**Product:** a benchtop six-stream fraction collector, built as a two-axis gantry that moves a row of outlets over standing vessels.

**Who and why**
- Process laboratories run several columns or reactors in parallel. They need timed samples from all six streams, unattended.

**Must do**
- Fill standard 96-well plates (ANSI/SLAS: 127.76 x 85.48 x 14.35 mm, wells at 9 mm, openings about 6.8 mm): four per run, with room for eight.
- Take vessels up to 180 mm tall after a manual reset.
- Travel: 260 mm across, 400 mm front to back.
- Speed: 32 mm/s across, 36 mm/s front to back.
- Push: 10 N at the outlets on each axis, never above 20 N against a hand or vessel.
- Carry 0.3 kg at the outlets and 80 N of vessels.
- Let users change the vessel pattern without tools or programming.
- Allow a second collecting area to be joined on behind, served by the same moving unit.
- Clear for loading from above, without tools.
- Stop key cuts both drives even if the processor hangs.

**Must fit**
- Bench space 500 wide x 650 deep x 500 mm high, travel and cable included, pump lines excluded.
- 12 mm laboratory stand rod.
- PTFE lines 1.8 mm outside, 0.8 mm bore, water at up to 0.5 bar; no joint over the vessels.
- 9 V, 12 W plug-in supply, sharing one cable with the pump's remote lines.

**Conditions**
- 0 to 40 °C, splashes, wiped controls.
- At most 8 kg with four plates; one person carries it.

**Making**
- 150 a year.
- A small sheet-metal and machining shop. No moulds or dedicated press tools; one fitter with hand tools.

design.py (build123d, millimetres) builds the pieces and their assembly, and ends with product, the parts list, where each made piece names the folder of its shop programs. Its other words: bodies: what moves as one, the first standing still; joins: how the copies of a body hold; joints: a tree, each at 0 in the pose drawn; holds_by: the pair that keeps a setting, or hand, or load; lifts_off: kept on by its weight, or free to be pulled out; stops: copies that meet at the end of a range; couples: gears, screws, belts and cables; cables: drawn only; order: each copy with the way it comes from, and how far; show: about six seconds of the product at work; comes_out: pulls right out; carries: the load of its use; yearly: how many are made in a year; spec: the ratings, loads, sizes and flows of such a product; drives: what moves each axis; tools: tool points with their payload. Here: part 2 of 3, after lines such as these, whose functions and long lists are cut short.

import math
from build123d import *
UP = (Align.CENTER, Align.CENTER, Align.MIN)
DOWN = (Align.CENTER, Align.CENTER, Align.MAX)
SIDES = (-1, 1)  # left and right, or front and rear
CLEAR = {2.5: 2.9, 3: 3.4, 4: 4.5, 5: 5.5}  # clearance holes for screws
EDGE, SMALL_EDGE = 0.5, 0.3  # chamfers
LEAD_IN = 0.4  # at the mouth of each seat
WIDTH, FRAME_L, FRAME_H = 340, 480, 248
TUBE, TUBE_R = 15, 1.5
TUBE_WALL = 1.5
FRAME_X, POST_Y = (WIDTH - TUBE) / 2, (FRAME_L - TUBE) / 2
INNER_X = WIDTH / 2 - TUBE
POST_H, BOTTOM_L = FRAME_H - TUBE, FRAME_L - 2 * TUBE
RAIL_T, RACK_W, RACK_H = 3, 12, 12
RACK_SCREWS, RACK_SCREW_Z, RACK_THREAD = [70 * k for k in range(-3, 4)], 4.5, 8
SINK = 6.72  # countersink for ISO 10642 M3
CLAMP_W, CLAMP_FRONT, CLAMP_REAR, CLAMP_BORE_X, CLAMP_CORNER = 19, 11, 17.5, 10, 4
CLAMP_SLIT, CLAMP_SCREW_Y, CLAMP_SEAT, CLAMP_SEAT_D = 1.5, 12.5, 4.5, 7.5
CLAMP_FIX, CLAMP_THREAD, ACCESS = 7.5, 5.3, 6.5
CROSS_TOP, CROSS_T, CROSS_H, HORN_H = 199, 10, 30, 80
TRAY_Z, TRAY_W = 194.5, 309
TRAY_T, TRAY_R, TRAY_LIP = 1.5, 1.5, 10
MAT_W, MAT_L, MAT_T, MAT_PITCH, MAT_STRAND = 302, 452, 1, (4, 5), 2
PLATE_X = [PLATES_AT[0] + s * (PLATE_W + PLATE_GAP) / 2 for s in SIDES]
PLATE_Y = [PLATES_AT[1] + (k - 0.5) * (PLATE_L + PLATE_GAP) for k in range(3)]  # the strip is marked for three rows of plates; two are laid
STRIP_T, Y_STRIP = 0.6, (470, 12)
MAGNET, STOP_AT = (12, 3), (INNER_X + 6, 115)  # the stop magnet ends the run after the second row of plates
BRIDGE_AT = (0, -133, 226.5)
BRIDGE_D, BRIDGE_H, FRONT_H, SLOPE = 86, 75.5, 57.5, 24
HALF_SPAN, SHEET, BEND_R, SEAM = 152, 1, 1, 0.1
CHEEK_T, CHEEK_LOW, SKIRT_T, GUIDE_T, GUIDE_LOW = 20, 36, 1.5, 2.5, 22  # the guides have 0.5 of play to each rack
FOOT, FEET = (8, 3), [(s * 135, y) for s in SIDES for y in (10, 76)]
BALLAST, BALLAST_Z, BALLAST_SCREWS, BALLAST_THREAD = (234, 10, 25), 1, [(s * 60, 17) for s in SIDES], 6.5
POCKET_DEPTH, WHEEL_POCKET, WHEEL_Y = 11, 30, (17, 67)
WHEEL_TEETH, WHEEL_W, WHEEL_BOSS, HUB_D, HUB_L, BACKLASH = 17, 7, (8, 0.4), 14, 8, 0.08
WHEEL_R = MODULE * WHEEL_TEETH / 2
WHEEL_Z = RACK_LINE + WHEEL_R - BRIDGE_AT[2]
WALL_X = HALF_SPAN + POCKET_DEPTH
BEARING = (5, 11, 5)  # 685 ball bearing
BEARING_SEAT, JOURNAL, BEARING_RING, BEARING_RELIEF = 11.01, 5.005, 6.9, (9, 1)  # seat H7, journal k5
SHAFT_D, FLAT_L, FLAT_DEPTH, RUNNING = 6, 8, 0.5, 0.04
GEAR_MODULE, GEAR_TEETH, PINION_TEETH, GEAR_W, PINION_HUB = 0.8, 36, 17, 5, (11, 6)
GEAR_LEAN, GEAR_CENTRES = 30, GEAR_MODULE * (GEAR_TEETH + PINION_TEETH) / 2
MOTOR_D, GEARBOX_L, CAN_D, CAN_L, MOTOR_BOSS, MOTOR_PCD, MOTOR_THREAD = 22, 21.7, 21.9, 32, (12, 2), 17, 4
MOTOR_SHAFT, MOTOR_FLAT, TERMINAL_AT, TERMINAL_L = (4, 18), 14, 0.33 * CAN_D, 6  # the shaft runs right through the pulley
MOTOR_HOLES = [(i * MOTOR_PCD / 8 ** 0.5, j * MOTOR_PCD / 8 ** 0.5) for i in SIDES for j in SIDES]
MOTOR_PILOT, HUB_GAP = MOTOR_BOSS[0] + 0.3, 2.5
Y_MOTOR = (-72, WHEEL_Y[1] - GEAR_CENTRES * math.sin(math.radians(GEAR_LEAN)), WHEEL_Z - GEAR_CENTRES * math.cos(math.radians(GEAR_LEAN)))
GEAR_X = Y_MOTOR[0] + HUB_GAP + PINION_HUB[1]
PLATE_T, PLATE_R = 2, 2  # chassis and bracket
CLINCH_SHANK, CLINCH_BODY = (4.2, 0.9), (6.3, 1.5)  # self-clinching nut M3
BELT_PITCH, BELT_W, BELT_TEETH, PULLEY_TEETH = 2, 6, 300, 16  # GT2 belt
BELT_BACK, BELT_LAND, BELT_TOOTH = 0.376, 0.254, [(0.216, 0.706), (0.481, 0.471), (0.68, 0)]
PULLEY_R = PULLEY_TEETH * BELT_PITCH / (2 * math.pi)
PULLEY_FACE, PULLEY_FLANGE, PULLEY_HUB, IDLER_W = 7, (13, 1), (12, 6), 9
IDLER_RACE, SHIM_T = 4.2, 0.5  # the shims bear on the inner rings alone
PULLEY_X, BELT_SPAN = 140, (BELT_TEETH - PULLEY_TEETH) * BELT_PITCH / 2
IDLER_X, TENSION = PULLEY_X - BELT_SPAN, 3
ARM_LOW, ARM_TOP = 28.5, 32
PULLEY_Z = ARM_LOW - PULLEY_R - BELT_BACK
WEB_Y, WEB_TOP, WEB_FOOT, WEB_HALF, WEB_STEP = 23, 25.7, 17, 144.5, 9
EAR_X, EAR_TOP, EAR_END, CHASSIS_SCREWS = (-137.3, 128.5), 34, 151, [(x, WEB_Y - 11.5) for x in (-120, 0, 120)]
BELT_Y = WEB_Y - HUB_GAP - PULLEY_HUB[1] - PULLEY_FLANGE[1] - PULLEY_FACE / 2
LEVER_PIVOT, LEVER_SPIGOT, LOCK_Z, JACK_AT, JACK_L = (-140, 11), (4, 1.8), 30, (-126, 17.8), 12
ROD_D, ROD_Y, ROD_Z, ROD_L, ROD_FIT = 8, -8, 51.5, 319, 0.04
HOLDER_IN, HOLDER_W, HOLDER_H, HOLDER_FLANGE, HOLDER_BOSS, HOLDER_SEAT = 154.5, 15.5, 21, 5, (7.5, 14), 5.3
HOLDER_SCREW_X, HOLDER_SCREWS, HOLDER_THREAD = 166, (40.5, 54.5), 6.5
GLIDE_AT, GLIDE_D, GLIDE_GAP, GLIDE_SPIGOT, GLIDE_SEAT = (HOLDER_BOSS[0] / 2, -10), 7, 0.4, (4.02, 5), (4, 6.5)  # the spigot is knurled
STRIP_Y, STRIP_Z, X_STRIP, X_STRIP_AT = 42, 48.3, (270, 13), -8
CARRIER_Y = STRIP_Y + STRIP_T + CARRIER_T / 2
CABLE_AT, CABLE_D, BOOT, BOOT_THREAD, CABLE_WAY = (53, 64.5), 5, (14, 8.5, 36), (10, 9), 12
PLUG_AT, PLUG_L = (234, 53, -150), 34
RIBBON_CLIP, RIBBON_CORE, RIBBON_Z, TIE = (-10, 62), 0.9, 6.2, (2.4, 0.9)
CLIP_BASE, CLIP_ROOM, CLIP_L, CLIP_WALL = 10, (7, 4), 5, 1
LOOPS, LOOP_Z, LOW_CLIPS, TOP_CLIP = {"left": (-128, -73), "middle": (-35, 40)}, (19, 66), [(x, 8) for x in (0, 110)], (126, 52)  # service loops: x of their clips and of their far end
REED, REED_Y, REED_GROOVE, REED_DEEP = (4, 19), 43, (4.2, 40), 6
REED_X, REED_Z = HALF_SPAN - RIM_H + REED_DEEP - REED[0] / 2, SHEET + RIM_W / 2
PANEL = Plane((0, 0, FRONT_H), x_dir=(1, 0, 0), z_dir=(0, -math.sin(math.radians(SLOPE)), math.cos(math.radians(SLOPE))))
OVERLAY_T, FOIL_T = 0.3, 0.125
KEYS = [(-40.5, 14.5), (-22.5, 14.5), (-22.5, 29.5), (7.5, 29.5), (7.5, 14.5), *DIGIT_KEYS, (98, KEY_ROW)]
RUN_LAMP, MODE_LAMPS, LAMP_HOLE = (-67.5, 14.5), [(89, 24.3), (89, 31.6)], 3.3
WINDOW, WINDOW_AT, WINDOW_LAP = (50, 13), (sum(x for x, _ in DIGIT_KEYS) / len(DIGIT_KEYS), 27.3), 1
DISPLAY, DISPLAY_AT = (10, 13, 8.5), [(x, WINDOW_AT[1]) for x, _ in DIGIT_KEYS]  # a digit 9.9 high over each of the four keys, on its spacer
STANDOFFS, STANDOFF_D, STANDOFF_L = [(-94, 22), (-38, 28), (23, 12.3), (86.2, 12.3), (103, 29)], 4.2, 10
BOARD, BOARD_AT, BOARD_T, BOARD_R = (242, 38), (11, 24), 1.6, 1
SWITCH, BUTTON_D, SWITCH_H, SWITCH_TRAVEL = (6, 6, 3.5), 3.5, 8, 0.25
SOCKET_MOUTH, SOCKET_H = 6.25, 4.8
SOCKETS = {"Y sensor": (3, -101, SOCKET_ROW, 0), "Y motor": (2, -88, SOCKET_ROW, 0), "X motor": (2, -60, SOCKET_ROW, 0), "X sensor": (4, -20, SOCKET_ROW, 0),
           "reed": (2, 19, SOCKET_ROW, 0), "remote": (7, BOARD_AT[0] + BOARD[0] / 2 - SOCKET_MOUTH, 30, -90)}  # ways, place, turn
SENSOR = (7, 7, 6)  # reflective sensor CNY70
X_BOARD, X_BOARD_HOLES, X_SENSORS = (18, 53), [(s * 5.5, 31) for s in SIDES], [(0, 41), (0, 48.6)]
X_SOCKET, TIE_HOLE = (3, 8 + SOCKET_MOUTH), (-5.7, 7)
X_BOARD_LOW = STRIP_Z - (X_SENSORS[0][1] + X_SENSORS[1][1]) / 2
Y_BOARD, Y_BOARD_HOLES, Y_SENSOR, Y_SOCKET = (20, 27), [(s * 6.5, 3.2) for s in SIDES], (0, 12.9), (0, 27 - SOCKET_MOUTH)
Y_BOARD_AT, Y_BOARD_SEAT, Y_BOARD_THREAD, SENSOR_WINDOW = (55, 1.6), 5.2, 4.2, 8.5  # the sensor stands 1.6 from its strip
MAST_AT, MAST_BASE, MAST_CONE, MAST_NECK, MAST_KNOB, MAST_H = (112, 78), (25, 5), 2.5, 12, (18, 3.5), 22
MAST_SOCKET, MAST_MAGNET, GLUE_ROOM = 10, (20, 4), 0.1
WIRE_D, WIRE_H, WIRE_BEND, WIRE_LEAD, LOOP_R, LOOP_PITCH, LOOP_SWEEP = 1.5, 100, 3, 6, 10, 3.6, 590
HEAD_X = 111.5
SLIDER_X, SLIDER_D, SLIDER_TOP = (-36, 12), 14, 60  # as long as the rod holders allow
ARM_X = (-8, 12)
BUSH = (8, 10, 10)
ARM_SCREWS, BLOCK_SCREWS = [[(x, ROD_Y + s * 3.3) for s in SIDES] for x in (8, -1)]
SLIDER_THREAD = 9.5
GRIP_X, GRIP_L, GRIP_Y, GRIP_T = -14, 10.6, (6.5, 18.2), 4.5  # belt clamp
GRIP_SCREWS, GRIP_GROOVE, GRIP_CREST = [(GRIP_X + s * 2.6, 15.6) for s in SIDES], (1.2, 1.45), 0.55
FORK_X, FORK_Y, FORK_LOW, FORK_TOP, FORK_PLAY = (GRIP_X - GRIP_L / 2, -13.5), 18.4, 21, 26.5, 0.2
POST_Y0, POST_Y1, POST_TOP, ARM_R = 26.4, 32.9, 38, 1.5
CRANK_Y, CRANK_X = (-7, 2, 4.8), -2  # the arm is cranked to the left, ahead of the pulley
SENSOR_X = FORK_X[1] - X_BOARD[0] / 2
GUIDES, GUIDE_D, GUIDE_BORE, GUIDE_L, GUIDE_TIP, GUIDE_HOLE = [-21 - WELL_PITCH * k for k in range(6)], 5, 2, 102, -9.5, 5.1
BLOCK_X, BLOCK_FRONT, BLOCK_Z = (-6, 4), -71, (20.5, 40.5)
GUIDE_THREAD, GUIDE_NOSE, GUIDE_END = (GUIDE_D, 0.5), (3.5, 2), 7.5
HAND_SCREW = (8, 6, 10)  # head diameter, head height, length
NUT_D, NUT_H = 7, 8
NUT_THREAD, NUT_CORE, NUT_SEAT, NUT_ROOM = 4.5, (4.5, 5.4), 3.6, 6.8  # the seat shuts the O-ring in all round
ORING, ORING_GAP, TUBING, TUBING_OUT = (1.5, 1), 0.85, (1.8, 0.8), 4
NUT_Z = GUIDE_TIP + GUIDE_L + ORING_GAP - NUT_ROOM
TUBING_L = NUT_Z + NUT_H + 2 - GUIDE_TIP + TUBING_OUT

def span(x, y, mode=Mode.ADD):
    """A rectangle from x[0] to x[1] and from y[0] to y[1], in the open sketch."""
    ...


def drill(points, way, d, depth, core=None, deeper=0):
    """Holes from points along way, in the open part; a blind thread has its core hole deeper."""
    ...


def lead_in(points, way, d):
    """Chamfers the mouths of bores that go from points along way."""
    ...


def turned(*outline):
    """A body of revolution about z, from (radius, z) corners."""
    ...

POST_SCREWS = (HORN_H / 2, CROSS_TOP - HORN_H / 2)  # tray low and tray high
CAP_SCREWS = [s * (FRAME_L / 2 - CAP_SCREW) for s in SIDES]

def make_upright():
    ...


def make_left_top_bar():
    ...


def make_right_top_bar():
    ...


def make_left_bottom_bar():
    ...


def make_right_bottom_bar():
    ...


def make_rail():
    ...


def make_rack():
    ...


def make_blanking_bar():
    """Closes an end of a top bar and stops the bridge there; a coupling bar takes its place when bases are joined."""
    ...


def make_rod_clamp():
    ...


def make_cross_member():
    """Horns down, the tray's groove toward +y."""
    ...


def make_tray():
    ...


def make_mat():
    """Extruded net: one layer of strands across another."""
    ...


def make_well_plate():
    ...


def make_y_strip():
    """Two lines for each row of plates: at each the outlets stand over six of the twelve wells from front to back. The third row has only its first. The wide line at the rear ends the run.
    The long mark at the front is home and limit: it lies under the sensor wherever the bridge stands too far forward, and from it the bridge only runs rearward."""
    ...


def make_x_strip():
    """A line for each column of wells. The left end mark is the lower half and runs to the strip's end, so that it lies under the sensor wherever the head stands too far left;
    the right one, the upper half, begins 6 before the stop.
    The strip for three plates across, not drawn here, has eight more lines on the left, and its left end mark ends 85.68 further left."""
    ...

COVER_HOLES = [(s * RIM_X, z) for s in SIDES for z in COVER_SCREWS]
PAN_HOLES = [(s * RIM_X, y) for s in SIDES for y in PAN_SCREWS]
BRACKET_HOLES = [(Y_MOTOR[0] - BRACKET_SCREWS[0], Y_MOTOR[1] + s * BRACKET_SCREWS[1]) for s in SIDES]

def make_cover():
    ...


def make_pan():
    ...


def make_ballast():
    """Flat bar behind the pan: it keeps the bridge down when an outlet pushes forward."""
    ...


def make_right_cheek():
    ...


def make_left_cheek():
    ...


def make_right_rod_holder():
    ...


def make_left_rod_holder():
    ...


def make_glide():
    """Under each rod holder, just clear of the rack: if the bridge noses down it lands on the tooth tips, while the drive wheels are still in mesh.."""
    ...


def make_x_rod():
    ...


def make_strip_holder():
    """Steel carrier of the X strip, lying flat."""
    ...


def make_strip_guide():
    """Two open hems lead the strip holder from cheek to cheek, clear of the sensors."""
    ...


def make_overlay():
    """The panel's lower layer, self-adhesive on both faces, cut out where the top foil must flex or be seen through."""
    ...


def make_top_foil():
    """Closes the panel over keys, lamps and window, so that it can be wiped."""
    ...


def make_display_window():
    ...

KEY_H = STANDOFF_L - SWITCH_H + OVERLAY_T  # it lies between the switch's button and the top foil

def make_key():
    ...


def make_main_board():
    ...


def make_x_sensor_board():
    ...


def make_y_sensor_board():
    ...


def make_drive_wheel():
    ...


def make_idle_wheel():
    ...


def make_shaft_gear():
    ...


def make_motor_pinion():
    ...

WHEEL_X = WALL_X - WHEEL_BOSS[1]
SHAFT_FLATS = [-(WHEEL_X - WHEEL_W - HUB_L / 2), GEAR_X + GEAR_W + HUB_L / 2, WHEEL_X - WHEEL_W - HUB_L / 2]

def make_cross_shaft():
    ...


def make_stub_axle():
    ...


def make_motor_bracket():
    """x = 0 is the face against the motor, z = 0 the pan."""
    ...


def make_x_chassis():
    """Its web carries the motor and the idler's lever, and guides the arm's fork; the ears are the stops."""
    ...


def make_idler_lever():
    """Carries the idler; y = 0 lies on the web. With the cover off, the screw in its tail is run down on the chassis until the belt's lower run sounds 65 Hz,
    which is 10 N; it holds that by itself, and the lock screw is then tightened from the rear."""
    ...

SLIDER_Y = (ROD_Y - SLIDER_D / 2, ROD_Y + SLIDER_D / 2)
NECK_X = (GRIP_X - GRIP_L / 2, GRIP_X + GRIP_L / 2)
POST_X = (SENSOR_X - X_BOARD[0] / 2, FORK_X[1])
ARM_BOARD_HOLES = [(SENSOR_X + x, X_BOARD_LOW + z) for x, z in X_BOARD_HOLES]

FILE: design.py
def make_arm():
    """Reaches from the slider through the slot to belt, guide web and sensor board."""
    plan = [(ARM_X[0], SLIDER_Y[0]), (ARM_X[1], SLIDER_Y[0]), (ARM_X[1], SLIDER_Y[1]), (CRANK_X, CRANK_Y[2]), (NECK_X[1], CRANK_Y[2]), (NECK_X[1], FORK_Y), (FORK_X[1], FORK_Y),
            (FORK_X[1], POST_Y1), (POST_X[0], POST_Y1), (POST_X[0], POST_Y0), (FORK_X[0], POST_Y0), (FORK_X[0], CRANK_Y[1]), (ARM_X[0], CRANK_Y[0])]
    with BuildPart() as arm:
        with BuildSketch(Plane.XY.offset(FORK_LOW)):
            Polygon(*plan, align=None)
            fillet([vertices().sort_by_distance(plan[k])[0] for k in (4, 6, 10, 12)], ARM_R)
        extrude(amount=POST_TOP - FORK_LOW)
        with BuildSketch(Plane.YZ):
            span((SLIDER_Y[0], POST_Y0), (ARM_TOP, POST_TOP))
            span((SLIDER_Y[0], FORK_Y), (FORK_LOW, ARM_LOW))
            with Locations((WEB_Y - PLATE_T / 2, FORK_LOW)):  # the fork, with its lead-in
                Rectangle(PLATE_T + FORK_PLAY, 2 * (FORK_TOP - FORK_LOW))
                RegularPolygon((PLATE_T + FORK_PLAY) / 2 + LEAD_IN, 4)
        extrude(amount=2 * X_BOARD[0], both=True, mode=Mode.SUBTRACT)
        drill([(x, y, ARM_LOW) for x, y in ARM_SCREWS + BLOCK_SCREWS], (0, 0, 1), CLEAR[3], ARM_TOP - ARM_LOW)
        drill([(x, y, ARM_LOW) for x, y in GRIP_SCREWS], (0, 0, 1), CLEAR[2.5], ARM_TOP - ARM_LOW)
        drill([(x, POST_Y1, z) for x, z in ARM_BOARD_HOLES], (0, -1, 0), 2.5, POST_Y1 - POST_Y0)
    return arm.part


GRIP_STEP = BELT_Y + BELT_W / 2 + 0.2


def make_belt_clamp():
    """z = 0 bears on the arm; five grooves take the belt's teeth."""
    with BuildPart() as clamp:
        with BuildSketch():
            span(NECK_X, GRIP_Y)
        extrude(amount=-GRIP_T)
        with BuildSketch():
            span(NECK_X, (GRIP_Y[0], GRIP_STEP))
        extrude(amount=-GRIP_CREST, mode=Mode.SUBTRACT)
        with BuildSketch():
            with Locations((GRIP_X, GRIP_Y[0])), GridLocations(BELT_PITCH, 0, 5, 1):
                SlotOverall(2 * (GRIP_STEP - GRIP_Y[0]), GRIP_GROOVE[0], rotation=90)
        extrude(amount=-GRIP_GROOVE[1], mode=Mode.SUBTRACT)
        drill([(x, y, 0) for x, y in GRIP_SCREWS], (0, 0, -1), 2.5, GRIP_T)
    return clamp.part


# ================================================================ head and mast
def make_slider():
    with BuildPart() as slider:
        with BuildSketch(Plane.XY.offset(ARM_TOP)):
            span(SLIDER_X, SLIDER_Y)
        extrude(amount=SLIDER_TOP - ARM_TOP)
        chamfer(slider.edges().filter_by(Axis.X), EDGE)
        chamfer([e for face in slider.faces().filter_by(Axis.X) for e in face.edges()], EDGE)
        drill([(SLIDER_X[0], ROD_Y, ROD_Z)], (1, 0, 0), BUSH[1], SLIDER_X[1] - SLIDER_X[0])
        for x, s in zip(SLIDER_X, SIDES):
            lead_in([(x, ROD_Y, ROD_Z)], (-s, 0, 0), BUSH[1])
        drill([(x, y, ARM_TOP) for x, y in ARM_SCREWS + BLOCK_SCREWS], (0, 0, 1), 3, SLIDER_THREAD, 2.5, 1.5)
    return slider.part


CLAMP_Z = sum(BLOCK_Z) / 2


def make_guide_block():
    with BuildPart() as block:
        with BuildSketch(Plane.YZ.offset(BLOCK_X[0])):
            span((BLOCK_FRONT, SLIDER_Y[0]), BLOCK_Z)
            span((SLIDER_Y[0], SLIDER_Y[1]), (BLOCK_Z[0], ARM_LOW))  # the tail goes under the arm
            chamfer(vertices().group_by(Axis.X)[0], 2 * EDGE)
        extrude(amount=BLOCK_X[1] - BLOCK_X[0])
        drill([(0, y, BLOCK_Z[0]) for y in GUIDES], (0, 0, 1), GUIDE_HOLE, BLOCK_Z[1] - BLOCK_Z[0])
        lead_in([(0, y, BLOCK_Z[1]) for y in GUIDES], (0, 0, -1), GUIDE_HOLE)
        drill([(0, y, CLAMP_Z) for y in GUIDES], (-1, 0, 0), 3, -BLOCK_X[0])
        drill([(x, y, BLOCK_Z[0]) for x, y in BLOCK_SCREWS], (0, 0, 1), CLEAR[3], ARM_LOW - BLOCK_Z[0])
    return block.part


def make_guide_tube():
    with BuildPart() as tube:
        Cylinder(GUIDE_D / 2, GUIDE_L - GUIDE_NOSE[1], align=UP)
        chamfer(tube.edges().filter_by(GeomType.CIRCLE), SMALL_EDGE)
        Cylinder(GUIDE_NOSE[0] / 2, GUIDE_L, align=UP)  # enters the nut's seat and presses on the O-ring
        Cylinder(GUIDE_BORE / 2, GUIDE_L, align=UP, mode=Mode.SUBTRACT)
    return tube.part


def make_fixing_nut():
    with BuildPart() as nut:
        Cylinder(NUT_D / 2, NUT_H, align=UP)
        chamfer(nut.edges().filter_by(GeomType.CIRCLE), SMALL_EDGE)
        drill([(0, 0, 0)], (0, 0, 1), GUIDE_THREAD[0], NUT_THREAD, NUT_CORE[0], NUT_CORE[1] - NUT_THREAD)
        drill([(0, 0, 0)], (0, 0, 1), NUT_SEAT, NUT_ROOM)
        Cylinder(GUIDE_BORE / 2, NUT_H, align=UP, mode=Mode.SUBTRACT)
    return nut.part


def make_clamp_screw():
    """M3, turned by hand: its knurled head is just narrower than the pitch of the guides."""
    head, height, length = HAND_SCREW
    return turned((0, -length), (1.2, -length), (1.5, 0.3 - length), (1.5, 0), (head / 2 - SMALL_EDGE, 0), (head / 2, SMALL_EDGE),
                  (head / 2, height - SMALL_EDGE), (head / 2 - SMALL_EDGE, height), (0, height))


MAST_OUTLINE = [(MAST_BASE[0] / 2, 0), (MAST_BASE[0] / 2, MAST_BASE[1]), (MAST_NECK / 2, MAST_BASE[1] + MAST_CONE), (MAST_NECK / 2, MAST_H - MAST_KNOB[1]),
                (MAST_KNOB[0] / 2, MAST_H - MAST_KNOB[1]), (MAST_KNOB[0] / 2, MAST_H - EDGE), (MAST_KNOB[0] / 2 - EDGE, MAST_H)]
MAST_RECESS, WIRE_HOLE = (MAST_MAGNET[0] + 5 * GLUE_ROOM, MAST_MAGNET[1] + GLUE_ROOM), WIRE_D + GLUE_ROOM


def make_mast_foot():
    body = turned((0, 0), *MAST_OUTLINE, (0, MAST_H))
    with BuildPart() as foot:
        add(body)
        drill([(0, 0, 0)], (0, 0, 1), *MAST_RECESS)
        lead_in([(0, 0, MAST_H)], (0, 0, -1), WIRE_HOLE)
        drill([(0, 0, MAST_H)], (0, 0, -1), WIRE_HOLE, MAST_SOCKET)
    return foot.part


WIRE_START, LOOP_X = MAST_H - MAST_SOCKET, -WIRE_BEND - WIRE_LEAD


def make_mast_wire():
    """A pigtail of hard-drawn wire that the tubing is wound into."""
    loop = Pos(LOOP_X, LOOP_R, WIRE_H) * Rot(0, 0, -90) * Edge.make_helix(LOOP_PITCH, LOOP_PITCH * LOOP_SWEEP / 360, LOOP_R, lefthand=True)
    with BuildPart() as wire:
        with BuildLine() as path:
            FilletPolyline((0, 0, WIRE_START), (0, 0, WIRE_H), loop @ 0, radius=WIRE_BEND)
            Spline(*[loop @ (k / 28) for k in range(5)], tangents=[(-1, 0, 0), loop % (1 / 7)])
            add([loop.trim(k / 7, (k + 1) / 7) for k in range(1, 7)])
        with BuildSketch(Plane.XY.offset(WIRE_START)):
            Circle(WIRE_D / 2)
        sweep(path=path.wire())
    return wire.part


# ================================================================ bought parts
HEADS = {"ISO4762": {2.5: (4.5, 2.5, 2), 3: (5.5, 3, 2.5), 4: (7, 4, 3)}, "ISO7380": {3: (5.7, 1.65, 2), 4: (7.6, 2.2, 2.5), 5: (9.5, 2.75, 3)},
         "ISO10642": {3: (SINK, 0, 2)}, "ISO4026": {3: (3, 0, 1.5), 4: (4, 0, 2)}}  # head diameter, head height, key


def make_screw(standard, d, length):
    head, height, key = HEADS[standard][d]
    with BuildPart() as screw:
        with BuildSketch(Plane.XZ):
            with BuildLine():
                shank = [(0, height), (0, -length), (0.38 * d, -length), (d / 2, 0.12 * d - length)]
                if standard == "ISO4762":
                    Polyline(*shank, (d / 2, 0), (head / 2, 0), (head / 2, 0.9 * height), (0.45 * head, height), close=True)
                elif standard == "ISO7380":
                    Polyline((0.22 * head, height), *shank, (d / 2, 0), (head / 2, 0), (head / 2, 0.15 * height))
                    RadiusArc((head / 2, 0.15 * height), (0.22 * head, height), -0.6 * head)
                else:
                    Polyline(*shank, *([(d / 2, (d - head) / 2)] if head > d else []), (head / 2, 0), close=True)
            make_face()
        revolve(axis=Axis.Z)
        with BuildSketch(Plane.XY.offset(height)):
            RegularPolygon(key / 2, 6, major_radius=False)
        extrude(amount=-0.55 * key, mode=Mode.SUBTRACT)
    return screw.part


def make_ring(bore, outside, length):
    """Bushes, bearing rings, spacers, standoffs, tubing and, with no bore, magnets."""
    with BuildPart() as ring:
        Cylinder(outside / 2, length, align=UP)
        if bore:
            Cylinder(bore / 2, length, align=UP, mode=Mode.SUBTRACT)
    return ring.part


def make_rubber_foot():
    d, height = FOOT
    return turned((0, -height), (0.42 * d, -height), (d / 2, 0), (0, 0))


def make_clinch_nut():
    (shank, depth), (body, height) = CLINCH_SHANK, CLINCH_BODY
    return turned((1.5, -depth), (shank / 2, -depth), (shank / 2, 0), (body / 2, 0), (body / 2, height), (1.5, height))


def make_o_ring():
    with BuildPart() as ring:
        Torus((ORING[0] + ORING[1]) / 2, ORING[1] / 2)
    return ring.part


def make_gearbox():
    with BuildPart() as box:
        Cylinder(MOTOR_D / 2, GEARBOX_L, align=DOWN)
        chamfer(box.edges(), 0.4)
        with BuildSketch(Plane.XY.offset(-MOTOR_THREAD - 1), Plane.XY.offset(2 - GEARBOX_L)):
            Circle(MOTOR_D / 2)
            Circle(MOTOR_D / 2 - 0.4, mode=Mode.SUBTRACT)
        extrude(amount=0.5, mode=Mode.SUBTRACT)  # joints of front cover, ring gear and motor flange
        Cylinder(MOTOR_BOSS[0] / 2, MOTOR_BOSS[1], align=UP)
        drill([(*p, 0) for p in MOTOR_HOLES], (0, 0, -1), 2.5, MOTOR_THREAD)
        Cylinder(MOTOR_SHAFT[0] / 2 + 0.1, 2 * MOTOR_THREAD, mode=Mode.SUBTRACT)
    return box.part


def make_motor():
    end = -GEARBOX_L - CAN_L
    with BuildPart() as motor:
        with Locations((0, 0, end)):
            Cylinder(CAN_D / 2, CAN_L, align=UP)
        fillet(motor.edges().group_by(Axis.Z)[0], 0.03 * CAN_D)
        with Locations((0, 0, end + 0.45 * CAN_L)):
            Cylinder(CAN_D / 2 + 0.08, 0.6 * CAN_L)  # flux ring
        with Locations((0, 0, end)):
            Cylinder(0.16 * CAN_D, 2, align=DOWN)  # rear bearing
            with Locations(*[(s * TERMINAL_AT, 0) for s in SIDES]):
                Box(0.5, 0.09 * CAN_D, TERMINAL_L, align=DOWN)
    return motor.part


def make_motor_shaft():
    d, length = MOTOR_SHAFT
    with BuildPart() as shaft:
        with Locations((0, 0, length)):
            Cylinder(d / 2, length + MOTOR_THREAD, align=DOWN)
        chamfer(shaft.edges().group_by(Axis.Z)[-1], 0.4)
        with Locations((d - FLAT_DEPTH, 0, length)):
            Box(d, d, MOTOR_FLAT, align=DOWN, mode=Mode.SUBTRACT)
    return shaft.part


def belt_wheel(bore, hub):
    """GT2 teeth between two flanges, centred on z = 0; the hub lies below."""
    outside, reach = PULLEY_R - BELT_LAND, PULLEY_FACE / 2 + PULLEY_FLANGE[1]
    with BuildPart() as wheel:
        with BuildSketch():
            Circle(outside)
            with PolarLocations(outside, PULLEY_TEETH, 180 / PULLEY_TEETH):
                Polygon((0.3, 0.72), (-0.75, 0.5), (-0.75, -0.5), (0.3, -0.72), align=None, mode=Mode.SUBTRACT)
        extrude(amount=PULLEY_FACE / 2, both=True)
        with Locations(*[(0, 0, s * (reach - PULLEY_FLANGE[1] / 2)) for s in SIDES]):
            Cylinder(PULLEY_FLANGE[0] / 2, PULLEY_FLANGE[1])
        if hub:
            with Locations((0, 0, -reach)):
                Cylinder(hub[0] / 2, hub[1], align=DOWN)
            drill([(0, 0, -reach - hub[1] / 2)], (1, 0, 0), 3, hub[0])
        Cylinder(bore / 2, 8 * reach, mode=Mode.SUBTRACT)
    return wheel.part


def make_pulley():
    return belt_wheel(MOTOR_SHAFT[0], PULLEY_HUB)


def make_idler():
    return belt_wheel(IDLER_RACE + 0.06, None)


def belt_point(s, h):
    """The point s along the belt, clockwise from the top of the idler, and h outside its pitch line."""
    wrap, r = math.pi * PULLEY_R, PULLEY_R + h
    back, s = divmod(s, BELT_SPAN + wrap)
    turn = max(s - BELT_SPAN, 0) / PULLEY_R
    x, y = min(s, BELT_SPAN) + r * math.sin(turn), r * math.cos(turn)
    return (BELT_SPAN - x, -y) if back else (x, y)


def make_belt():
    tooth = [(-u, depth) for u, depth in BELT_TOOTH[::-1]] + BELT_TOOTH
    inside = [belt_point((k + 0.5) * BELT_PITCH + u, -BELT_LAND - depth) for k in range(BELT_TEETH) for u, depth in tooth]
    with BuildSketch() as back:
        with Locations((BELT_SPAN / 2, 0)):
            SlotCenterToCenter(BELT_SPAN, 2 * (PULLEY_R + BELT_BACK))
    with BuildPart() as belt:
        extrude(Face(back.wire(), [Wire.make_polygon(inside)]), amount=BELT_W, dir=(0, 0, 1))
    return belt.part


def make_key_switch():
    with BuildPart() as switch:
        Box(*SWITCH, align=UP)
        drill([(0, 0, SWITCH[2])], (0, 0, -1), BUTTON_D + 0.1, 1 + SWITCH_TRAVEL)
    return switch.part


def make_switch_button():
    with BuildPart() as button:
        with Locations((0, 0, SWITCH_H)):
            Cylinder(BUTTON_D / 2, SWITCH_H - SWITCH[2] + 1, align=DOWN)
    return button.part


def make_ribbon_clip():
    with BuildPart() as clip:
        Box(CLIP_BASE, CLIP_BASE, CLIP_WALL, align=UP)
        with Locations(*[(0, s * (RIBBON_CORE + CLIP_WALL) / 2, 0) for s in SIDES]):
            Box(CLIP_L, CLIP_WALL, RIBBON_Z + 2, align=UP)
    return clip.part


def make_lead_clip():
    """The leads run along x, and are pressed in through the slit."""
    with BuildPart() as clip:
        Box(CLIP_BASE, CLIP_BASE, CLIP_WALL, align=UP)
        Box(CLIP_L, CLIP_ROOM[0] + 2 * CLIP_WALL, CLIP_ROOM[1] + 2 * CLIP_WALL, align=UP)
        with Locations((0, 0, CLIP_WALL)):
            Box(CLIP_L, *CLIP_ROOM, align=UP, mode=Mode.SUBTRACT)
            Box(CLIP_L, 0.5, CLIP_ROOM[1] + CLIP_WALL, align=UP, mode=Mode.SUBTRACT)
    return clip.part


def make_ribbon_tie():
    """Through the hole of the X sensor board and round its lower edge, over the ribbon."""
    (width, t), top = TIE, TIE_HOLE[1] - 0.6
    with BuildPart() as tie:
        with BuildSketch(Plane.YZ):
            span((-t, top + t), (-BOARD_T - t, RIBBON_CORE + t))
            span((0, top), (-BOARD_T, RIBBON_CORE), Mode.SUBTRACT)
        extrude(amount=width / 2, both=True)
        with Locations((0, top / 2, -BOARD_T - t)):
            Box(4, 4, 3, align=DOWN)  # its head
    return tie.part


LAMP_SPACER = 4.5


def make_lamp():
    with BuildPart() as lamp:
        Cylinder(1.5, LAMP_SPACER + 5.3, align=UP)
        fillet(lamp.edges().sort_by(Axis.Z)[-1], 1.2)
        Cylinder(1.9, LAMP_SPACER + 1, align=UP)
    return lamp.part


def make_display():
    with BuildPart() as display:
        Box(*DISPLAY, align=UP)
    return display.part


def make_reflective_sensor():
    with BuildPart() as sensor:
        Box(*SENSOR, align=UP)
        drill([(s * 1.4, 0, SENSOR[2]) for s in SIDES], (0, 0, -1), 2.2, 1)  # lamp and detector
    return sensor.part


PLUG_DEEP, PLUG_OUT, PLUG_H, PLUG_SIDE, PLUG_GRIP = 5, 2, 3.6, 0.7, 0.04


def make_socket(ways):
    """JST PH side-entry header: the origin lies amid its pins, the mouth looks to +y."""
    with BuildPart() as socket:
        with BuildSketch():
            span((-ways - 0.95, ways + 0.95), (-1.35, SOCKET_MOUTH))
        extrude(amount=SOCKET_H)
        with Locations((0, SOCKET_MOUTH, SOCKET_H / 2)):
            Box(2 * ways + PLUG_SIDE, 2 * PLUG_DEEP, PLUG_H, mode=Mode.SUBTRACT)
            Box(1.6, 2 * PLUG_DEEP, SOCKET_H, align=UP, mode=Mode.SUBTRACT)  # keyway
    return socket.part


def make_plug(ways):
    with BuildPart() as plug:
        with Locations((0, SOCKET_MOUTH + (PLUG_OUT - PLUG_DEEP) / 2, SOCKET_H / 2)):
            Box(2 * ways + PLUG_SIDE + PLUG_GRIP, PLUG_DEEP + PLUG_OUT, PLUG_H)
            Box(1.4, PLUG_DEEP + PLUG_OUT, SOCKET_H / 2, align=UP)  # key
    return plug.part


def make_cable_boot():
    (d, reach), (foot, tip, length) = BOOT_THREAD, BOOT
    return turned((CABLE_D / 2, -reach), (d / 2, -reach), (d / 2, 0), (foot / 2, 0), (foot / 2, 6), (tip / 2, length), (CABLE_D / 2, length))


def make_remote_plug():
    return turned((0, 0), (4.65, 0), (4.65, 3.5), (7.5, 3.5), (7.5, 12), (6.5, 12), (6.5, 26), (4.5, PLUG_L), (0, PLUG_L))


# ================================================================ places
def at(point, z, x=None):
    """The place whose origin is point and whose z axis is z."""
    return Location(Plane(point, x_dir=x, z_dir=z))


def shaft_place(x, y, z, way, turn):
    """A wheel on an axis along x, its hub toward way, its first tooth turned from straight down."""
    return BRIDGE * Pos(x, y, z) * Rot(turn, 0, 0) * at((0, 0, 0), (way, 0, 0), (0, 0, -1))


BRIDGE = Pos(*BRIDGE_AT)
HEAD = BRIDGE * Pos(HEAD_X, 0, 0)
ON_PANEL = BRIDGE * Location(PANEL)
ON_BOARD = ON_PANEL * Pos(0, 0, -STANDOFF_L)
ON_X_BOARD = HEAD * at((SENSOR_X, POST_Y1 + BOARD_T, X_BOARD_LOW), (0, 1, 0), (-1, 0, 0))
ON_Y_BOARD = BRIDGE * at((Y_BOARD_SEAT - HALF_SPAN, *Y_BOARD_AT), (-1, 0, 0), (0, -1, 0))
UNDER = Pos(0, 0, -BOARD_T)
FLIP = Rot(180, 0, 0)
FRAMES = [Pos(-FRAME_X, 0, 0), Pos(FRAME_X, 0, 0) * Rot(0, 0, 180)]
LEFT, RIGHT = FRAMES
BAR_Z = (TUBE / 2, FRAME_H - TUBE / 2)
CAPS = [Pos(s * FRAME_X, t * FRAME_L / 2, BAR_Z[1]) * Rot(0, 0, 90 + 90 * t) * Rot(0, 90 - 90 * s * t, 0) for s in SIDES for t in SIDES]  # turned over where needed, so that each stop points inward
IDLE_TURN, SHAFT_TURN = [-math.degrees((BRIDGE_AT[1] + y) / WHEEL_R) % (360 / WHEEL_TEETH) for y in WHEEL_Y]
PINION_TURN = 180 - GEAR_LEAN + 180 / PINION_TEETH - (SHAFT_TURN + GEAR_LEAN) * GEAR_TEETH / PINION_TEETH
ON_Y_MOTOR = BRIDGE * at(Y_MOTOR, (1, 0, 0), (0, 1, 0))
ON_X_MOTOR = BRIDGE * at((PULLEY_X, WEB_Y, PULLEY_Z), (0, -1, 0), (0, 0, 1))
ON_Y_SHAFT = shaft_place(*Y_MOTOR, 1, PINION_TURN)
ON_CROSS_SHAFT = shaft_place(0, WHEEL_Y[1], WHEEL_Z, 1, SHAFT_TURN)
ON_IDLER = BRIDGE * at((IDLER_X, BELT_Y, PULLEY_Z), (0, -1, 0), (0, 0, 1))
ON_MAST = BRIDGE * Pos(*MAST_AT, BRIDGE_H)
ON_WALL = lambda x, z: BRIDGE * at((x, BRIDGE_D - SHEET, z), (0, -1, 0), (1, 0, 0))
PAN_CLIPS = [ON_WALL(x, LOOP_Z[0]) for x, _ in LOOPS.values()] + [ON_WALL(*p) for p in LOW_CLIPS]
COVER_CLIPS = [ON_WALL(x, LOOP_Z[1]) for x, _ in LOOPS.values()] + [BRIDGE * Pos(*TOP_CLIP, BRIDGE_H - SHEET) * FLIP]
SOCKET_PLACES = {name: ON_BOARD * Pos(x, y, 0) * Rot(0, 0, turn) for name, (_, x, y, turn) in SOCKETS.items()}
SOCKET_PLACES["X board"] = ON_X_BOARD * Pos(*X_SOCKET, 0) * Rot(0, 0, 180)
SOCKET_PLACES["Y board"] = ON_Y_BOARD * Pos(*Y_SOCKET, 0)
LEADS = {2: ["Y motor", "X motor", "reed"], 3: ["Y sensor", "Y board"], 4: ["X sensor", "X board"], 7: ["remote"]}
SET_SCREW_L = 4

if __name__ == "__main__":
    upright, rail, rack, blanking_bar, rod_clamp, cross_member = make_upright(), make_rail(), make_rack(), make_blanking_bar(), make_rod_clamp(), make_cross_member()
    well_plate, drive_wheel, idle_wheel, stub_axle, key = make_well_plate(), make_drive_wheel(), make_idle_wheel(), make_stub_axle(), make_key()
    guide_tube, fixing_nut, o_ring, tubing = make_guide_tube(), make_fixing_nut(), make_o_ring(), make_ring(*TUBING[::-1], TUBING_L)
    gearbox, motor, motor_shaft, key_switch, lamp, sensor = make_gearbox(), make_motor(), make_motor_shaft(), make_key_switch(), make_lamp(), make_reflective_sensor()
    inner_ring, outer_ring = make_ring(BEARING[0], BEARING_RING, BEARING[2]), make_ring(BEARING_RING + 0.1, *BEARING[1:])
    button, bush, standoff = make_switch_button(), make_ring(*BUSH), make_ring(3, STANDOFF_D, STANDOFF_L)
    socket, plug = {n: make_socket(n) for n in LEADS}, {n: make_plug(n) for n in LEADS}
    frame_screw, rack_screw, button_screw = make_screw("ISO7380", 5, 12), make_screw("ISO10642", 3, 10), make_screw("ISO7380", 3, 6)
    blanking_screw, blanking_set_screw, rod_clamp_screw = make_screw("ISO7380", 4, 10), make_screw("ISO4026", 4, 12), make_screw("ISO4762", 4, 12)
    cap_screw, long_screw, set_screw = make_screw("ISO4762", 3, 10), make_screw("ISO4762", 3, 20), make_screw("ISO4026", 3, SET_SCREW_L)
    short_screw, small_screw = make_screw("ISO4762", 2.5, 5), make_screw("ISO4762", 2.5, 8)
    pan_screw, clinch_nut, rubber_foot, glide = make_screw("ISO7380", 3, 5), make_clinch_nut(), make_rubber_foot(), make_glide()
    shim, lead_clip, display = make_ring(3, IDLER_RACE, SHIM_T), make_lead_clip(), make_display()
    clamp_screw, outward = make_clamp_screw(), Rot(0, 90, 0)
    assembly = Compound(children=[
        *[frame * Pos(0, s * POST_Y, 0) * upright for frame in FRAMES for s in SIDES],  # Upright
        LEFT * Pos(0, 0, BAR_Z[1]) * make_left_top_bar(),  # Left top bar-1
        RIGHT * Pos(0, 0, BAR_Z[1]) * make_right_top_bar(),  # Right top bar-1
        LEFT * Pos(0, 0, BAR_Z[0]) * make_left_bottom_bar(),  # Left bottom bar-1
        RIGHT * Pos(0, 0, BAR_Z[0]) * make_right_bottom_bar(),  # Right bottom bar-1
        *[frame * Pos((RAIL_T - TUBE) / 2, 0, FRAME_H) * rail for frame in FRAMES],  # Rail
        *[frame * Pos((TUBE - RACK_W) / 2, 0, FRAME_H) * rack for frame in FRAMES],  # Rack
        *[frame * at((-TUBE / 2, y, FRAME_H + RACK_SCREW_Z), (-1, 0, 0)) * rack_screw for frame in FRAMES for y in RACK_SCREWS],  # Rack screw
        *[place * blanking_bar for place in CAPS],  # Blanking bar
        *[at((s * (WIDTH / 2 - TUBE_WALL), CAP_SCREWS[0], BAR_Z[1]), (s, 0, 0)) * blanking_set_screw for s in SIDES],  # Blanking set screw
        *[at((s * WIDTH / 2, CAP_SCREWS[1], BAR_Z[1]), (s, 0, 0)) * blanking_screw for s in SIDES],  # Blanking screw
        *[Pos(-WIDTH / 2, 0, z) * rod_clamp for z in BAR_Z],  # Rod clamp
        *[at((TUBE_WALL - WIDTH / 2, s * CLAMP_FIX, z), (1, 0, 0)) * button_screw for z in BAR_Z for s in SIDES],  # Clamp fixing screw
        *[at((CLAMP_SEAT - CLAMP_W - WIDTH / 2, CLAMP_SCREW_Y, z), (-1, 0, 0)) * rod_clamp_screw for z in BAR_Z],  # Rod clamp screw
        *[Rot(0, 0, turn) * Pos(0, -POST_Y, CROSS_TOP) * cross_member for turn in (0, 180)],  # Cross member
        *[at((s * WIDTH / 2, t * POST_Y, POST_SCREWS[1]), (s, 0, 0)) * frame_screw for s in SIDES for t in SIDES],  # Frame screw
        Pos(0, 0, TRAY_Z) * make_tray(),  # Tray-1
        Pos(0, 0, TRAY_Z + TRAY_T) * make_mat(),  # Mat-1
        *[Pos(x, y, TRAY_Z + TRAY_T + MAT_T) * Rot(0, 0, 90) * well_plate for x in PLATE_X for y in PLATE_Y[:2]],  # Well plate
        at((-INNER_X, 0, BAR_Z[1]), (1, 0, 0), (0, 1, 0)) * make_y_strip(),  # Y strip-1
        Pos(*STOP_AT, POST_H - MAGNET[1]) * make_ring(0, *MAGNET),  # Stop magnet-1
        BRIDGE * make_pan(),  # Pan-1
        BRIDGE * make_ballast(),  # Ballast-1
        *[BRIDGE * at((x, BRIDGE_D - SHEET, z), (0, -1, 0)) * button_screw for x, z in BALLAST_SCREWS],  # Ballast screw
        BRIDGE * make_cover(),  # Cover-1
        *[BRIDGE * Pos(x, y, 0) * rubber_foot for x, y in FEET],  # Rubber foot
        BRIDGE * Pos(-HALF_SPAN, 0, 0) * make_left_cheek(),  # Left cheek-1
        BRIDGE * Pos(HALF_SPAN, 0, 0) * make_right_cheek(),  # Right cheek-1
        *[BRIDGE * Pos(x, y, 0) * FLIP * pan_screw for x, y in PAN_HOLES + CHASSIS_SCREWS + BRACKET_HOLES],  # Pan screw, thread lock
        *[BRIDGE * Pos(x, y, SHEET + PLATE_T) * clinch_nut for x, y in CHASSIS_SCREWS + BRACKET_HOLES],  # Clinch nut
        *[BRIDGE * at((x, BRIDGE_D, z), (0, 1, 0)) * button_screw for x, z in COVER_HOLES],  # Cover screw, thread lock
        BRIDGE * Pos(-HOLDER_IN, 0, 0) * make_left_rod_holder(),  # Left rod holder-1
        BRIDGE * Pos(HOLDER_IN, 0, 0) * make_right_rod_holder(),  # Right rod holder-1
        *[BRIDGE * at((s * HOLDER_SCREW_X, -HOLDER_FLANGE, z), (0, -1, 0)) * cap_screw for s in SIDES for z in HOLDER_SCREWS],  # Holder screw
        *[BRIDGE * Pos(s * (HOLDER_IN + GLIDE_AT[0]), GLIDE_AT[1], FRONT_H - HOLDER_H) * glide for s in SIDES],  # Glide
        BRIDGE * Pos(0, ROD_Y, ROD_Z) * outward * make_x_rod(),  # X rod-1
        ON_CROSS_SHAFT * make_cross_shaft(),  # Cross shaft-1
        *[shaft_place(s * WHEEL_X, WHEEL_Y[1], WHEEL_Z, -s, SHAFT_TURN) * drive_wheel for s in SIDES],  # Drive wheel
        ON_CROSS_SHAFT * Pos(0, 0, GEAR_X) * make_shaft_gear(),  # Shaft gear-1

        *[ON_CROSS_SHAFT * Pos(SHAFT_D / 2 - FLAT_DEPTH + SET_SCREW_L, 0, z) * outward * set_screw for z in SHAFT_FLATS],  # Set screw
        *[BRIDGE * at((s * WALL_X, WHEEL_Y[1], WHEEL_Z), (s, 0, 0)) * inner_ring for s in SIDES],  # Bearing inner ring
        *[BRIDGE * at((s * WALL_X, WHEEL_Y[1], WHEEL_Z), (s, 0, 0)) * outer_ring for s in SIDES],  # Bearing outer ring
        *[shaft_place(s * (WHEEL_X - 0.15), WHEEL_Y[0], WHEEL_Z, -s, IDLE_TURN) * idle_wheel for s in SIDES],  # Idle wheel
        *[BRIDGE * at((s * WALL_X, WHEEL_Y[0], WHEEL_Z), (-s, 0, 0)) * stub_axle for s in SIDES],  # Stub axle
        BRIDGE * Pos(*Y_MOTOR[:2], SHEET) * make_motor_bracket(),  # Motor bracket-1
        BRIDGE * Pos(*RIBBON_CLIP, SHEET) * make_ribbon_clip(),  # Ribbon clip-1
        *[place * lead_clip for place in PAN_CLIPS + COVER_CLIPS],  # Lead clip
        BRIDGE * make_x_chassis(),  # X chassis-1
        *[place * gearbox for place in (ON_Y_MOTOR, ON_X_MOTOR)],  # Gearbox
        *[place * motor for place in (ON_Y_MOTOR, ON_X_MOTOR)],  # Motor
        *[place * motor_shaft for place in (ON_Y_SHAFT, ON_X_MOTOR)],  # Motor shaft
        *[place * Pos(x, y, PLATE_T) * short_screw for place in (ON_Y_MOTOR, ON_X_MOTOR) for x, y in MOTOR_HOLES],  # Motor screw
        ON_Y_SHAFT * Pos(0, 0, HUB_GAP + PINION_HUB[1] + GEAR_W) * FLIP * make_motor_pinion(),  # Motor pinion-1
        ON_X_MOTOR * Pos(0, 0, WEB_Y - BELT_Y) * make_pulley(),  # Pulley-1
        *[place * Pos(MOTOR_SHAFT[0] / 2 - FLAT_DEPTH + SET_SCREW_L, 0, HUB_GAP + hub[1] / 2) * outward * set_screw for place, hub in ((ON_Y_SHAFT, PINION_HUB), (ON_X_MOTOR, PULLEY_HUB))],  # Set screw
        ON_IDLER * make_idler(),  # Idler-1
        ON_IDLER * Pos(0, 0, -IDLER_W / 2) * make_ring(3, IDLER_RACE, IDLER_W),  # Idler bearing-1
        *[ON_IDLER * Pos(0, 0, z) * shim for z in (IDLER_W / 2, -IDLER_W / 2 - SHIM_T)],  # Idler shim
        ON_IDLER * Pos(0, 0, IDLER_W / 2 + SHIM_T) * make_screw("ISO7380", 3, 16),  # Idler screw-1
        BRIDGE * Pos(0, WEB_Y - PLATE_T, 0) * make_idler_lever(),  # Idler lever-1
        BRIDGE * Pos(*JACK_AT, SHEET + PLATE_T + JACK_L) * make_screw("ISO4026", 3, JACK_L),  # Tension screw-1
        BRIDGE * at((IDLER_X, WEB_Y, LOCK_Z), (0, 1, 0)) * button_screw,  # Lock screw-1
        BRIDGE * at((IDLER_X, BELT_Y + BELT_W / 2, PULLEY_Z), (0, -1, 0), (1, 0, 0)) * make_belt(),  # Belt-1
        BRIDGE * at((0, STRIP_Y + STRIP_T, STRIP_Z), (0, 1, 0), (1, 0, 0)) * make_strip_holder(),  # Strip holder-1
        BRIDGE * at((0, CARRIER_Y, STRIP_Z), (0, 1, 0), (1, 0, 0)) * make_strip_guide(),  # Strip guide-1
        BRIDGE * at((X_STRIP_AT, STRIP_Y + STRIP_T, STRIP_Z), (0, -1, 0), (1, 0, 0)) * make_x_strip(),  # X strip-1
        ON_PANEL * make_overlay(),  # Overlay-1
        ON_PANEL * Pos(0, 0, OVERLAY_T) * make_top_foil(),  # Top foil-1
        ON_PANEL * Pos(*WINDOW_AT, -SHEET) * make_display_window(),  # Display window-1
        *[ON_PANEL * Pos(*p, OVERLAY_T - KEY_H) * key for p in KEYS],  # Key
        *[ON_PANEL * Pos(*p, 0) * FLIP * standoff for p in STANDOFFS],  # Standoff
        ON_BOARD * UNDER * make_main_board(),  # Main board-1
        *[ON_BOARD * UNDER * Pos(*p, 0) * FLIP * button_screw for p in STANDOFFS],  # Board screw
        *[ON_BOARD * Pos(*p, 0) * key_switch for p in KEYS],  # Key switch
        *[ON_BOARD * Pos(*p, 0) * button for p in KEYS],  # Switch button
        ON_BOARD * Pos(*RUN_LAMP, 0) * lamp,  # Run lamp-1
        *[ON_BOARD * Pos(*p, 0) * lamp for p in MODE_LAMPS],  # Mode lamp
        *[ON_BOARD * Pos(*p, 0) * display for p in DISPLAY_AT],  # Display
        ON_X_BOARD * UNDER * make_x_sensor_board(),  # X sensor board-1
        ON_Y_BOARD * UNDER * make_y_sensor_board(),  # Y sensor board-1
        *[ON_X_BOARD * Pos(*p, 0) * sensor for p in X_SENSORS],  # Line sensor
        ON_Y_BOARD * Pos(*Y_SENSOR, 0) * sensor,  # Line sensor-3
        *[ON_X_BOARD * Pos(*p, 0) * small_screw for p in X_BOARD_HOLES],  # X sensor screw
        ON_X_BOARD * Pos(TIE_HOLE[0], 0, 0) * make_ribbon_tie(),  # Ribbon tie-1
        *[ON_Y_BOARD * UNDER * Pos(*p, 0) * FLIP * short_screw for p in Y_BOARD_HOLES],  # Y sensor screw
        *[SOCKET_PLACES[name] * socket[2] for name in LEADS[2]],  # Two-way socket
        *[SOCKET_PLACES[name] * plug[2] for name in LEADS[2]],  # Two-way plug
        *[SOCKET_PLACES[name] * socket[3] for name in LEADS[3]],  # Three-way socket
        *[SOCKET_PLACES[name] * plug[3] for name in LEADS[3]],  # Three-way plug
        *[SOCKET_PLACES[name] * socket[4] for name in LEADS[4]],  # Four-way socket
        *[SOCKET_PLACES[name] * plug[4] for name in LEADS[4]],  # Four-way plug
        SOCKET_PLACES["remote"] * socket[7],  # Seven-way socket-1
        SOCKET_PLACES["remote"] * plug[7],  # Seven-way plug-1
        BRIDGE * at((REED_X, REED_Y - REED[1] / 2, REED_Z), (0, 1, 0)) * make_ring(0, *REED),  # Reed switch-1
        BRIDGE * at((HALF_SPAN + CHEEK_T, *CABLE_AT), (1, 0, 0)) * make_cable_boot(),  # Cable boot-1
        BRIDGE * Pos(*PLUG_AT) * make_remote_plug(),  # Remote plug-1
        ON_MAST * make_mast_foot(),  # Mast foot-1
        ON_MAST * make_ring(0, *MAST_MAGNET),  # Mast magnet-1
        ON_MAST * make_mast_wire(),  # Mast wire-1
        HEAD * make_slider(),  # Slider-1
        *[HEAD * Pos(x, ROD_Y, ROD_Z) * outward * bush for x in (SLIDER_X[0], SLIDER_X[1] - BUSH[2])],  # Slider bush
        HEAD * make_arm(),  # Arm-1
        *[HEAD * Pos(x, y, ARM_LOW) * FLIP * cap_screw for x, y in ARM_SCREWS],  # Arm screw
        HEAD * Pos(0, 0, ARM_LOW) * make_belt_clamp(),  # Belt clamp-1
        *[HEAD * Pos(x, y, ARM_TOP) * small_screw for x, y in GRIP_SCREWS],  # Belt clamp screw
        HEAD * make_guide_block(),  # Guide block-1
        *[HEAD * Pos(x, y, BLOCK_Z[0]) * FLIP * long_screw for x, y in BLOCK_SCREWS],  # Block screw
        *[HEAD * at((-GUIDE_D / 2 - HAND_SCREW[2], y, CLAMP_Z), (-1, 0, 0)) * clamp_screw for y in GUIDES],  # Clamp screw
        *[HEAD * Pos(0, y, GUIDE_TIP) * guide_tube for y in GUIDES],  # Guide tube
        *[HEAD * Pos(0, y, NUT_Z) * fixing_nut for y in GUIDES],  # Fixing nut
        *[HEAD * Pos(0, y, GUIDE_TIP + GUIDE_L + ORING_GAP / 2) * o_ring for y in GUIDES],  # O-ring
        *[HEAD * Pos(0, y, GUIDE_TIP - TUBING_OUT) * tubing for y in GUIDES],  # Tubing
    ])


# ================================================================ product
def copies(name, last, first=1):
    return [f"{name}-{k}" for k in range(first, last + 1)]


def point(place, *p):
    return [round(v, 3) for v in (place * Pos(*p)).position]


def made(material, finish, **more):
    return {"material": material, "finish": finish, **more}


def bought(name, material, finish, grams, **more):
    return {"bought": name, "material": material, "finish": finish, "grams": grams, **more}


def thread(male, d, pitch, start, end):
    return {"male": male, "d": d, "pitch": pitch, "from": start, "to": end}


def put(names, way=None, travel=30, **more):
    return {"put": [names] if isinstance(names, str) else names, **({"from": way, "travel": travel} if way else {}), **more}


def group(name, *steps):
    return {"group": name, "steps": list(steps)}


def cable(d, finish, *stations):
    """stations: (body, point) or (body, point, direction); where none is given, it runs from neighbour to neighbour."""
    spots = [Vector(*s[1]) for s in stations]
    ways = [(p - a).normalized() + (b - p).normalized() for a, p, b in zip([2 * spots[0] - spots[1]] + spots, spots, spots[1:] + [2 * spots[-1] - spots[-2]])]
    return {"d": d, "finish": finish, "through": [[s[0], s[1], [round(v, 3) for v in Vector(*(s[2] if len(s) > 2 else way)).normalized()]] for s, way in zip(stations, ways)]}


def inside(x, y, z, *way):
    return ("bridge", point(BRIDGE, x, y, z), *way)


def plugged(name, leaving=1, body="bridge", aside=0):
    """Where a lead leaves its plug (1), or enters it (-1)."""
    place = SOCKET_PLACES[name]
    return body, point(place, aside, SOCKET_MOUTH + PLUG_OUT, SOCKET_H / 2), tuple(Plane(place).y_dir * leaving)


def terminal(place, side):
    return "bridge", point(place, side * TERMINAL_AT, 0, -GEARBOX_L - CAN_L - TERMINAL_L + 1)


def on_wall(x, z, off, *way):
    """A point that stands off the clips' bases on the rear wall."""
    return inside(x, BRIDGE_D - SHEET - CLIP_WALL - off, z, *way)


def service_loop(name, lane, off):
    """Along the rear wall, behind the cross shaft, from a clip on the cover to one on the pan. It opens as the cover is lifted, by 90 or more, and the plugs come within reach."""
    (x, far), middle, r = LOOPS[name], sum(LOOP_Z) / 2, (LOOP_Z[1] - LOOP_Z[0]) / 2
    turn, top, low = far - r, middle + r + lane, middle - r - lane
    return [on_wall(x - CLIP_L / 2, top, off, X), on_wall(turn, top, off, X), on_wall(far + lane, middle, off, NZ), on_wall(turn, low, off, NX), on_wall(x - CLIP_L / 2, low, off, NX)]


def to_the_right(lane, off):
    """From the middle loop down, and through the low clips."""
    (first, z), (last, _) = LOW_CLIPS
    return [on_wall(LOOPS["middle"][0] - 9 + lane, (z + LOOP_Z[0]) / 2, off, NZ), on_wall(LOOPS["middle"][0], z + lane, off, X), on_wall(first, z + lane, off, X), on_wall(last + CLIP_L / 2, z + lane, off, X)]


def remote_core(k, colour):
    """From way k of the inlet's plug through a clip on the cover, and in a service loop into the remote cable's sheath: six cores round the seventh."""
    (u, v, _), (x, y), top = Vector(0, 1.3 * (k != 3)).rotate(Axis.Z, 60 * (k - (k > 3)) + 120), TOP_CLIP, BRIDGE_H - SHEET - CLIP_WALL - CLIP_ROOM[1] / 2
    return cable(1, f"{colour} plastic", plugged("remote", aside=2 * (3 - k)), inside(142 - u, 43, 68 + v, Y), inside(x + CLIP_L, y - u, top + v, NX), inside(x - 45, y - u, top + v, NX),
                 inside(x - 56 - u, y + 11, top - 2 + v, Y), inside(x - 45, y + 22 + u, top - 4 + v, X), inside(x - 6, y + 16 + u, CABLE_AT[1] + v),
                 inside(HALF_SPAN - 4, CABLE_AT[0] + u, CABLE_AT[1] + v, X), inside(WALL_X, CABLE_AT[0] + u, CABLE_AT[1] + v, X))


def ribbon_core(side):
    """A core of the ribbon to the X sensors. From its clip at mid-travel it stands on edge and rolls along the pan in a loop; a tie on the sensor board takes its pull off the plug."""
    lane = side * RIBBON_CORE / 2
    z, (x, y) = RIBBON_Z - lane, RIBBON_CLIP
    tie = lambda along: ("head", point(ON_X_BOARD, TIE_HOLE[0] + along, z - X_BOARD_LOW, RIBBON_CORE / 2), NX)
    return cable(RIBBON_CORE, "grey plastic", plugged("X sensor", aside=side), inside(-30, 58, 69 + lane), inside(-48, 73, 67 + lane, Y), *service_loop("middle", lane, 0.5),
                 inside(-52, 74, z + 6, NY), inside(x - 20, y, z, X), inside(x + CLIP_L / 2, y, z, X), tie(-12), tie(TIE[0] / 2), plugged("X board", -1, "head", side))


def liquid_line(k):
    """From guide k up through the mast's loop; the six lie in two rows of three there.
    They slide through it as the head travels. Each is one length with the tubing in its guide and runs on to the pump"""
    row, t, body = k // 3 - 0.5, k / 5, f"guide {k + 1}"
    loop = point(ON_MAST, LOOP_X - 2.5 + 2.2 * row, LOOP_R - 2 + 2.4 * (k % 3 - 1), WIRE_H + 3.5 + 1.6 * row)
    return cable(TUBING[0], "white plastic",
                 (body, point(HEAD, 0, GUIDES[k], GUIDE_TIP - TUBING_OUT + TUBING_L), (0, 0, 1)),
                 (body, point(HEAD, -1, -14 - 36 * t, 124 + 8 * t), (-0.07, 0.4, 0.9)),
                 inside(105 + 5 * t, 36 - 4 * t, 158 + 11 * t, (-0.1, 0.94, 0.32 - 0.1 * t)), ("bridge", loop, (-0.3, 0.85, 0.35)),
                 inside(89, 102 + 6 * t, 174 + 7 * t), inside(74 - 7 * t, 114 + 8 * t, 135 + 2 * t, (-0.2, 0.1, -1)))


STEEL, SHEET_STEEL, ALUMINIUM, STAINLESS, BRASS, ACETAL = "mild steel S235", "steel DC01", "aluminium 6061-T6", "stainless steel 303", "brass C360", "acetal (POM)"
WETTED, FINGER_STEEL = "stainless steel 316", "steel C45"
YELLOW, BLACK, ANODISED = "#f0a000 paint", "#161412 paint", "#1a1816 anodised"
MADE = {
    **{name: made(STEEL, BLACK) for name in ("Upright", "Left top bar", "Right top bar", "Left bottom bar", "Right bottom bar", "Rail", "Ballast")}, "Tray": made(STEEL, YELLOW),
    **{name: made(ALUMINIUM, ANODISED) for name in ("Blanking bar", "Left cheek", "Right cheek", "Left rod holder", "Right rod holder", "Slider", "Guide block", "Idler lever")},
    **{name: made(SHEET_STEEL, "blackened steel") for name in ("X chassis", "Motor bracket", "Strip guide")}, "Strip holder": made(FINGER_STEEL, "blackened steel"),
    **{name: made(BRASS, "brass") for name in ("Drive wheel", "Idle wheel", "Shaft gear", "Belt clamp")},
    **{name: made(STAINLESS, "stainless steel") for name in ("X rod", "Cross shaft", "Stub axle", "Motor pinion", "Mast foot", "Glide")},
    **{name: made("FR4", "green") for name in ("Main board", "X sensor board", "Y sensor board")},
    **{name: made(SHEET_STEEL, YELLOW) for name in ("Cover", "Pan")},
    "Cross member": made(ALUMINIUM, YELLOW), "Rod clamp": made(ALUMINIUM, "aluminium"), "Rack": made(ACETAL, "#f2ead8 plastic"),
    "Arm": made(ACETAL, "black plastic"), "Key": made(ACETAL, "black plastic"), "Overlay": made("PET", "#7a3c14 plastic"), "Top foil": made("PET", "clear"),
    "Display window": made("acrylic", "#a39c94 plastic"), "Mast wire": made("stainless steel 304", "stainless steel"),  # the window is a smoke-grey filter that the digits shine through
    "Guide tube": made(WETTED, "stainless steel", threads=[thread(True, *GUIDE_THREAD, [0, 0, GUIDE_L - GUIDE_END], [0, 0, GUIDE_L - GUIDE_NOSE[1]])]),
    "Fixing nut": made(WETTED, "stainless steel", threads=[thread(False, *GUIDE_THREAD, [0, 0, 0], [0, 0, NUT_THREAD])]),
    "Clamp screw": made(STAINLESS, "stainless steel", threads=[thread(True, 3, 0.5, [0, 0, 0], [0, 0, -HAND_SCREW[2]])]),
}
PAN_SCREW, COVER_SCREW = "Pan screw, thread lock", "Cover screw, thread lock"
SCREWS = {"ISO7380 M5x12": ["Frame screw"], "ISO7380 M4x10": ["Blanking screw"], "ISO4762 M4x12": ["Rod clamp screw"], "ISO4026 M3x4": ["Set screw"],
          "ISO7380 M3x6": ["Clamp fixing screw", COVER_SCREW, "Board screw", "Lock screw", "Ballast screw"], "ISO7380 M3x5": [PAN_SCREW], "ISO4762 M3x10": ["Holder screw", "Arm screw"],
          "ISO4762 M3x20": ["Block screw"], "ISO7380 M3x16": ["Idler screw"], "ISO4762 M2.5x5": ["Motor screw", "Y sensor screw"], "ISO4762 M2.5x8": ["X sensor screw", "Belt clamp screw"],
          "ISO10642 M3x10": ["Rack screw"], "ISO4026 M4x12": ["Blanking set screw"], "ISO4026 M3x12": ["Tension screw"]}
# Set screws, motor screws, and the screws of idler, arm and belt clamp go in with medium thread lock too.
BLACK_SCREWS = ("Rack screw", "Blanking set screw", "Set screw", "Tension screw", "Idler screw", "Motor screw", "Belt clamp screw")
# The belt's two runs pull 20 N at 13 from the X gearbox's flange: 260 N mm, about half of what its ball bearings take.
MOTOR = "planetary gear motor 22 mm with ball-bearing output for 50 N at 10 mm, shaft 4 x 18, 12 V, 90 rpm, 0.25 N m"
IDLER = "idler pulley GT2, 16 teeth, 6 mm belt, with two ball bearings and a sleeve between their inner rings, bore 3"
TACTILE = "tactile push switch for a board, 6 square, 8 high, 3.2 N, 12 V 50 mA"
WAYS = {2: "Two", 3: "Three", 4: "Four", 7: "Seven"}
BOUGHT = {
    **{name: {"bought": size, "finish": "blackened steel" if name in BLACK_SCREWS else "stainless steel"} for size, names in SCREWS.items() for name in names},
    "Bearing inner ring": {"bought": "BEARING 685"}, "Bearing outer ring": {"bought": "BEARING 685"}, "Standoff": {"bought": "STANDOFF M3x10"},
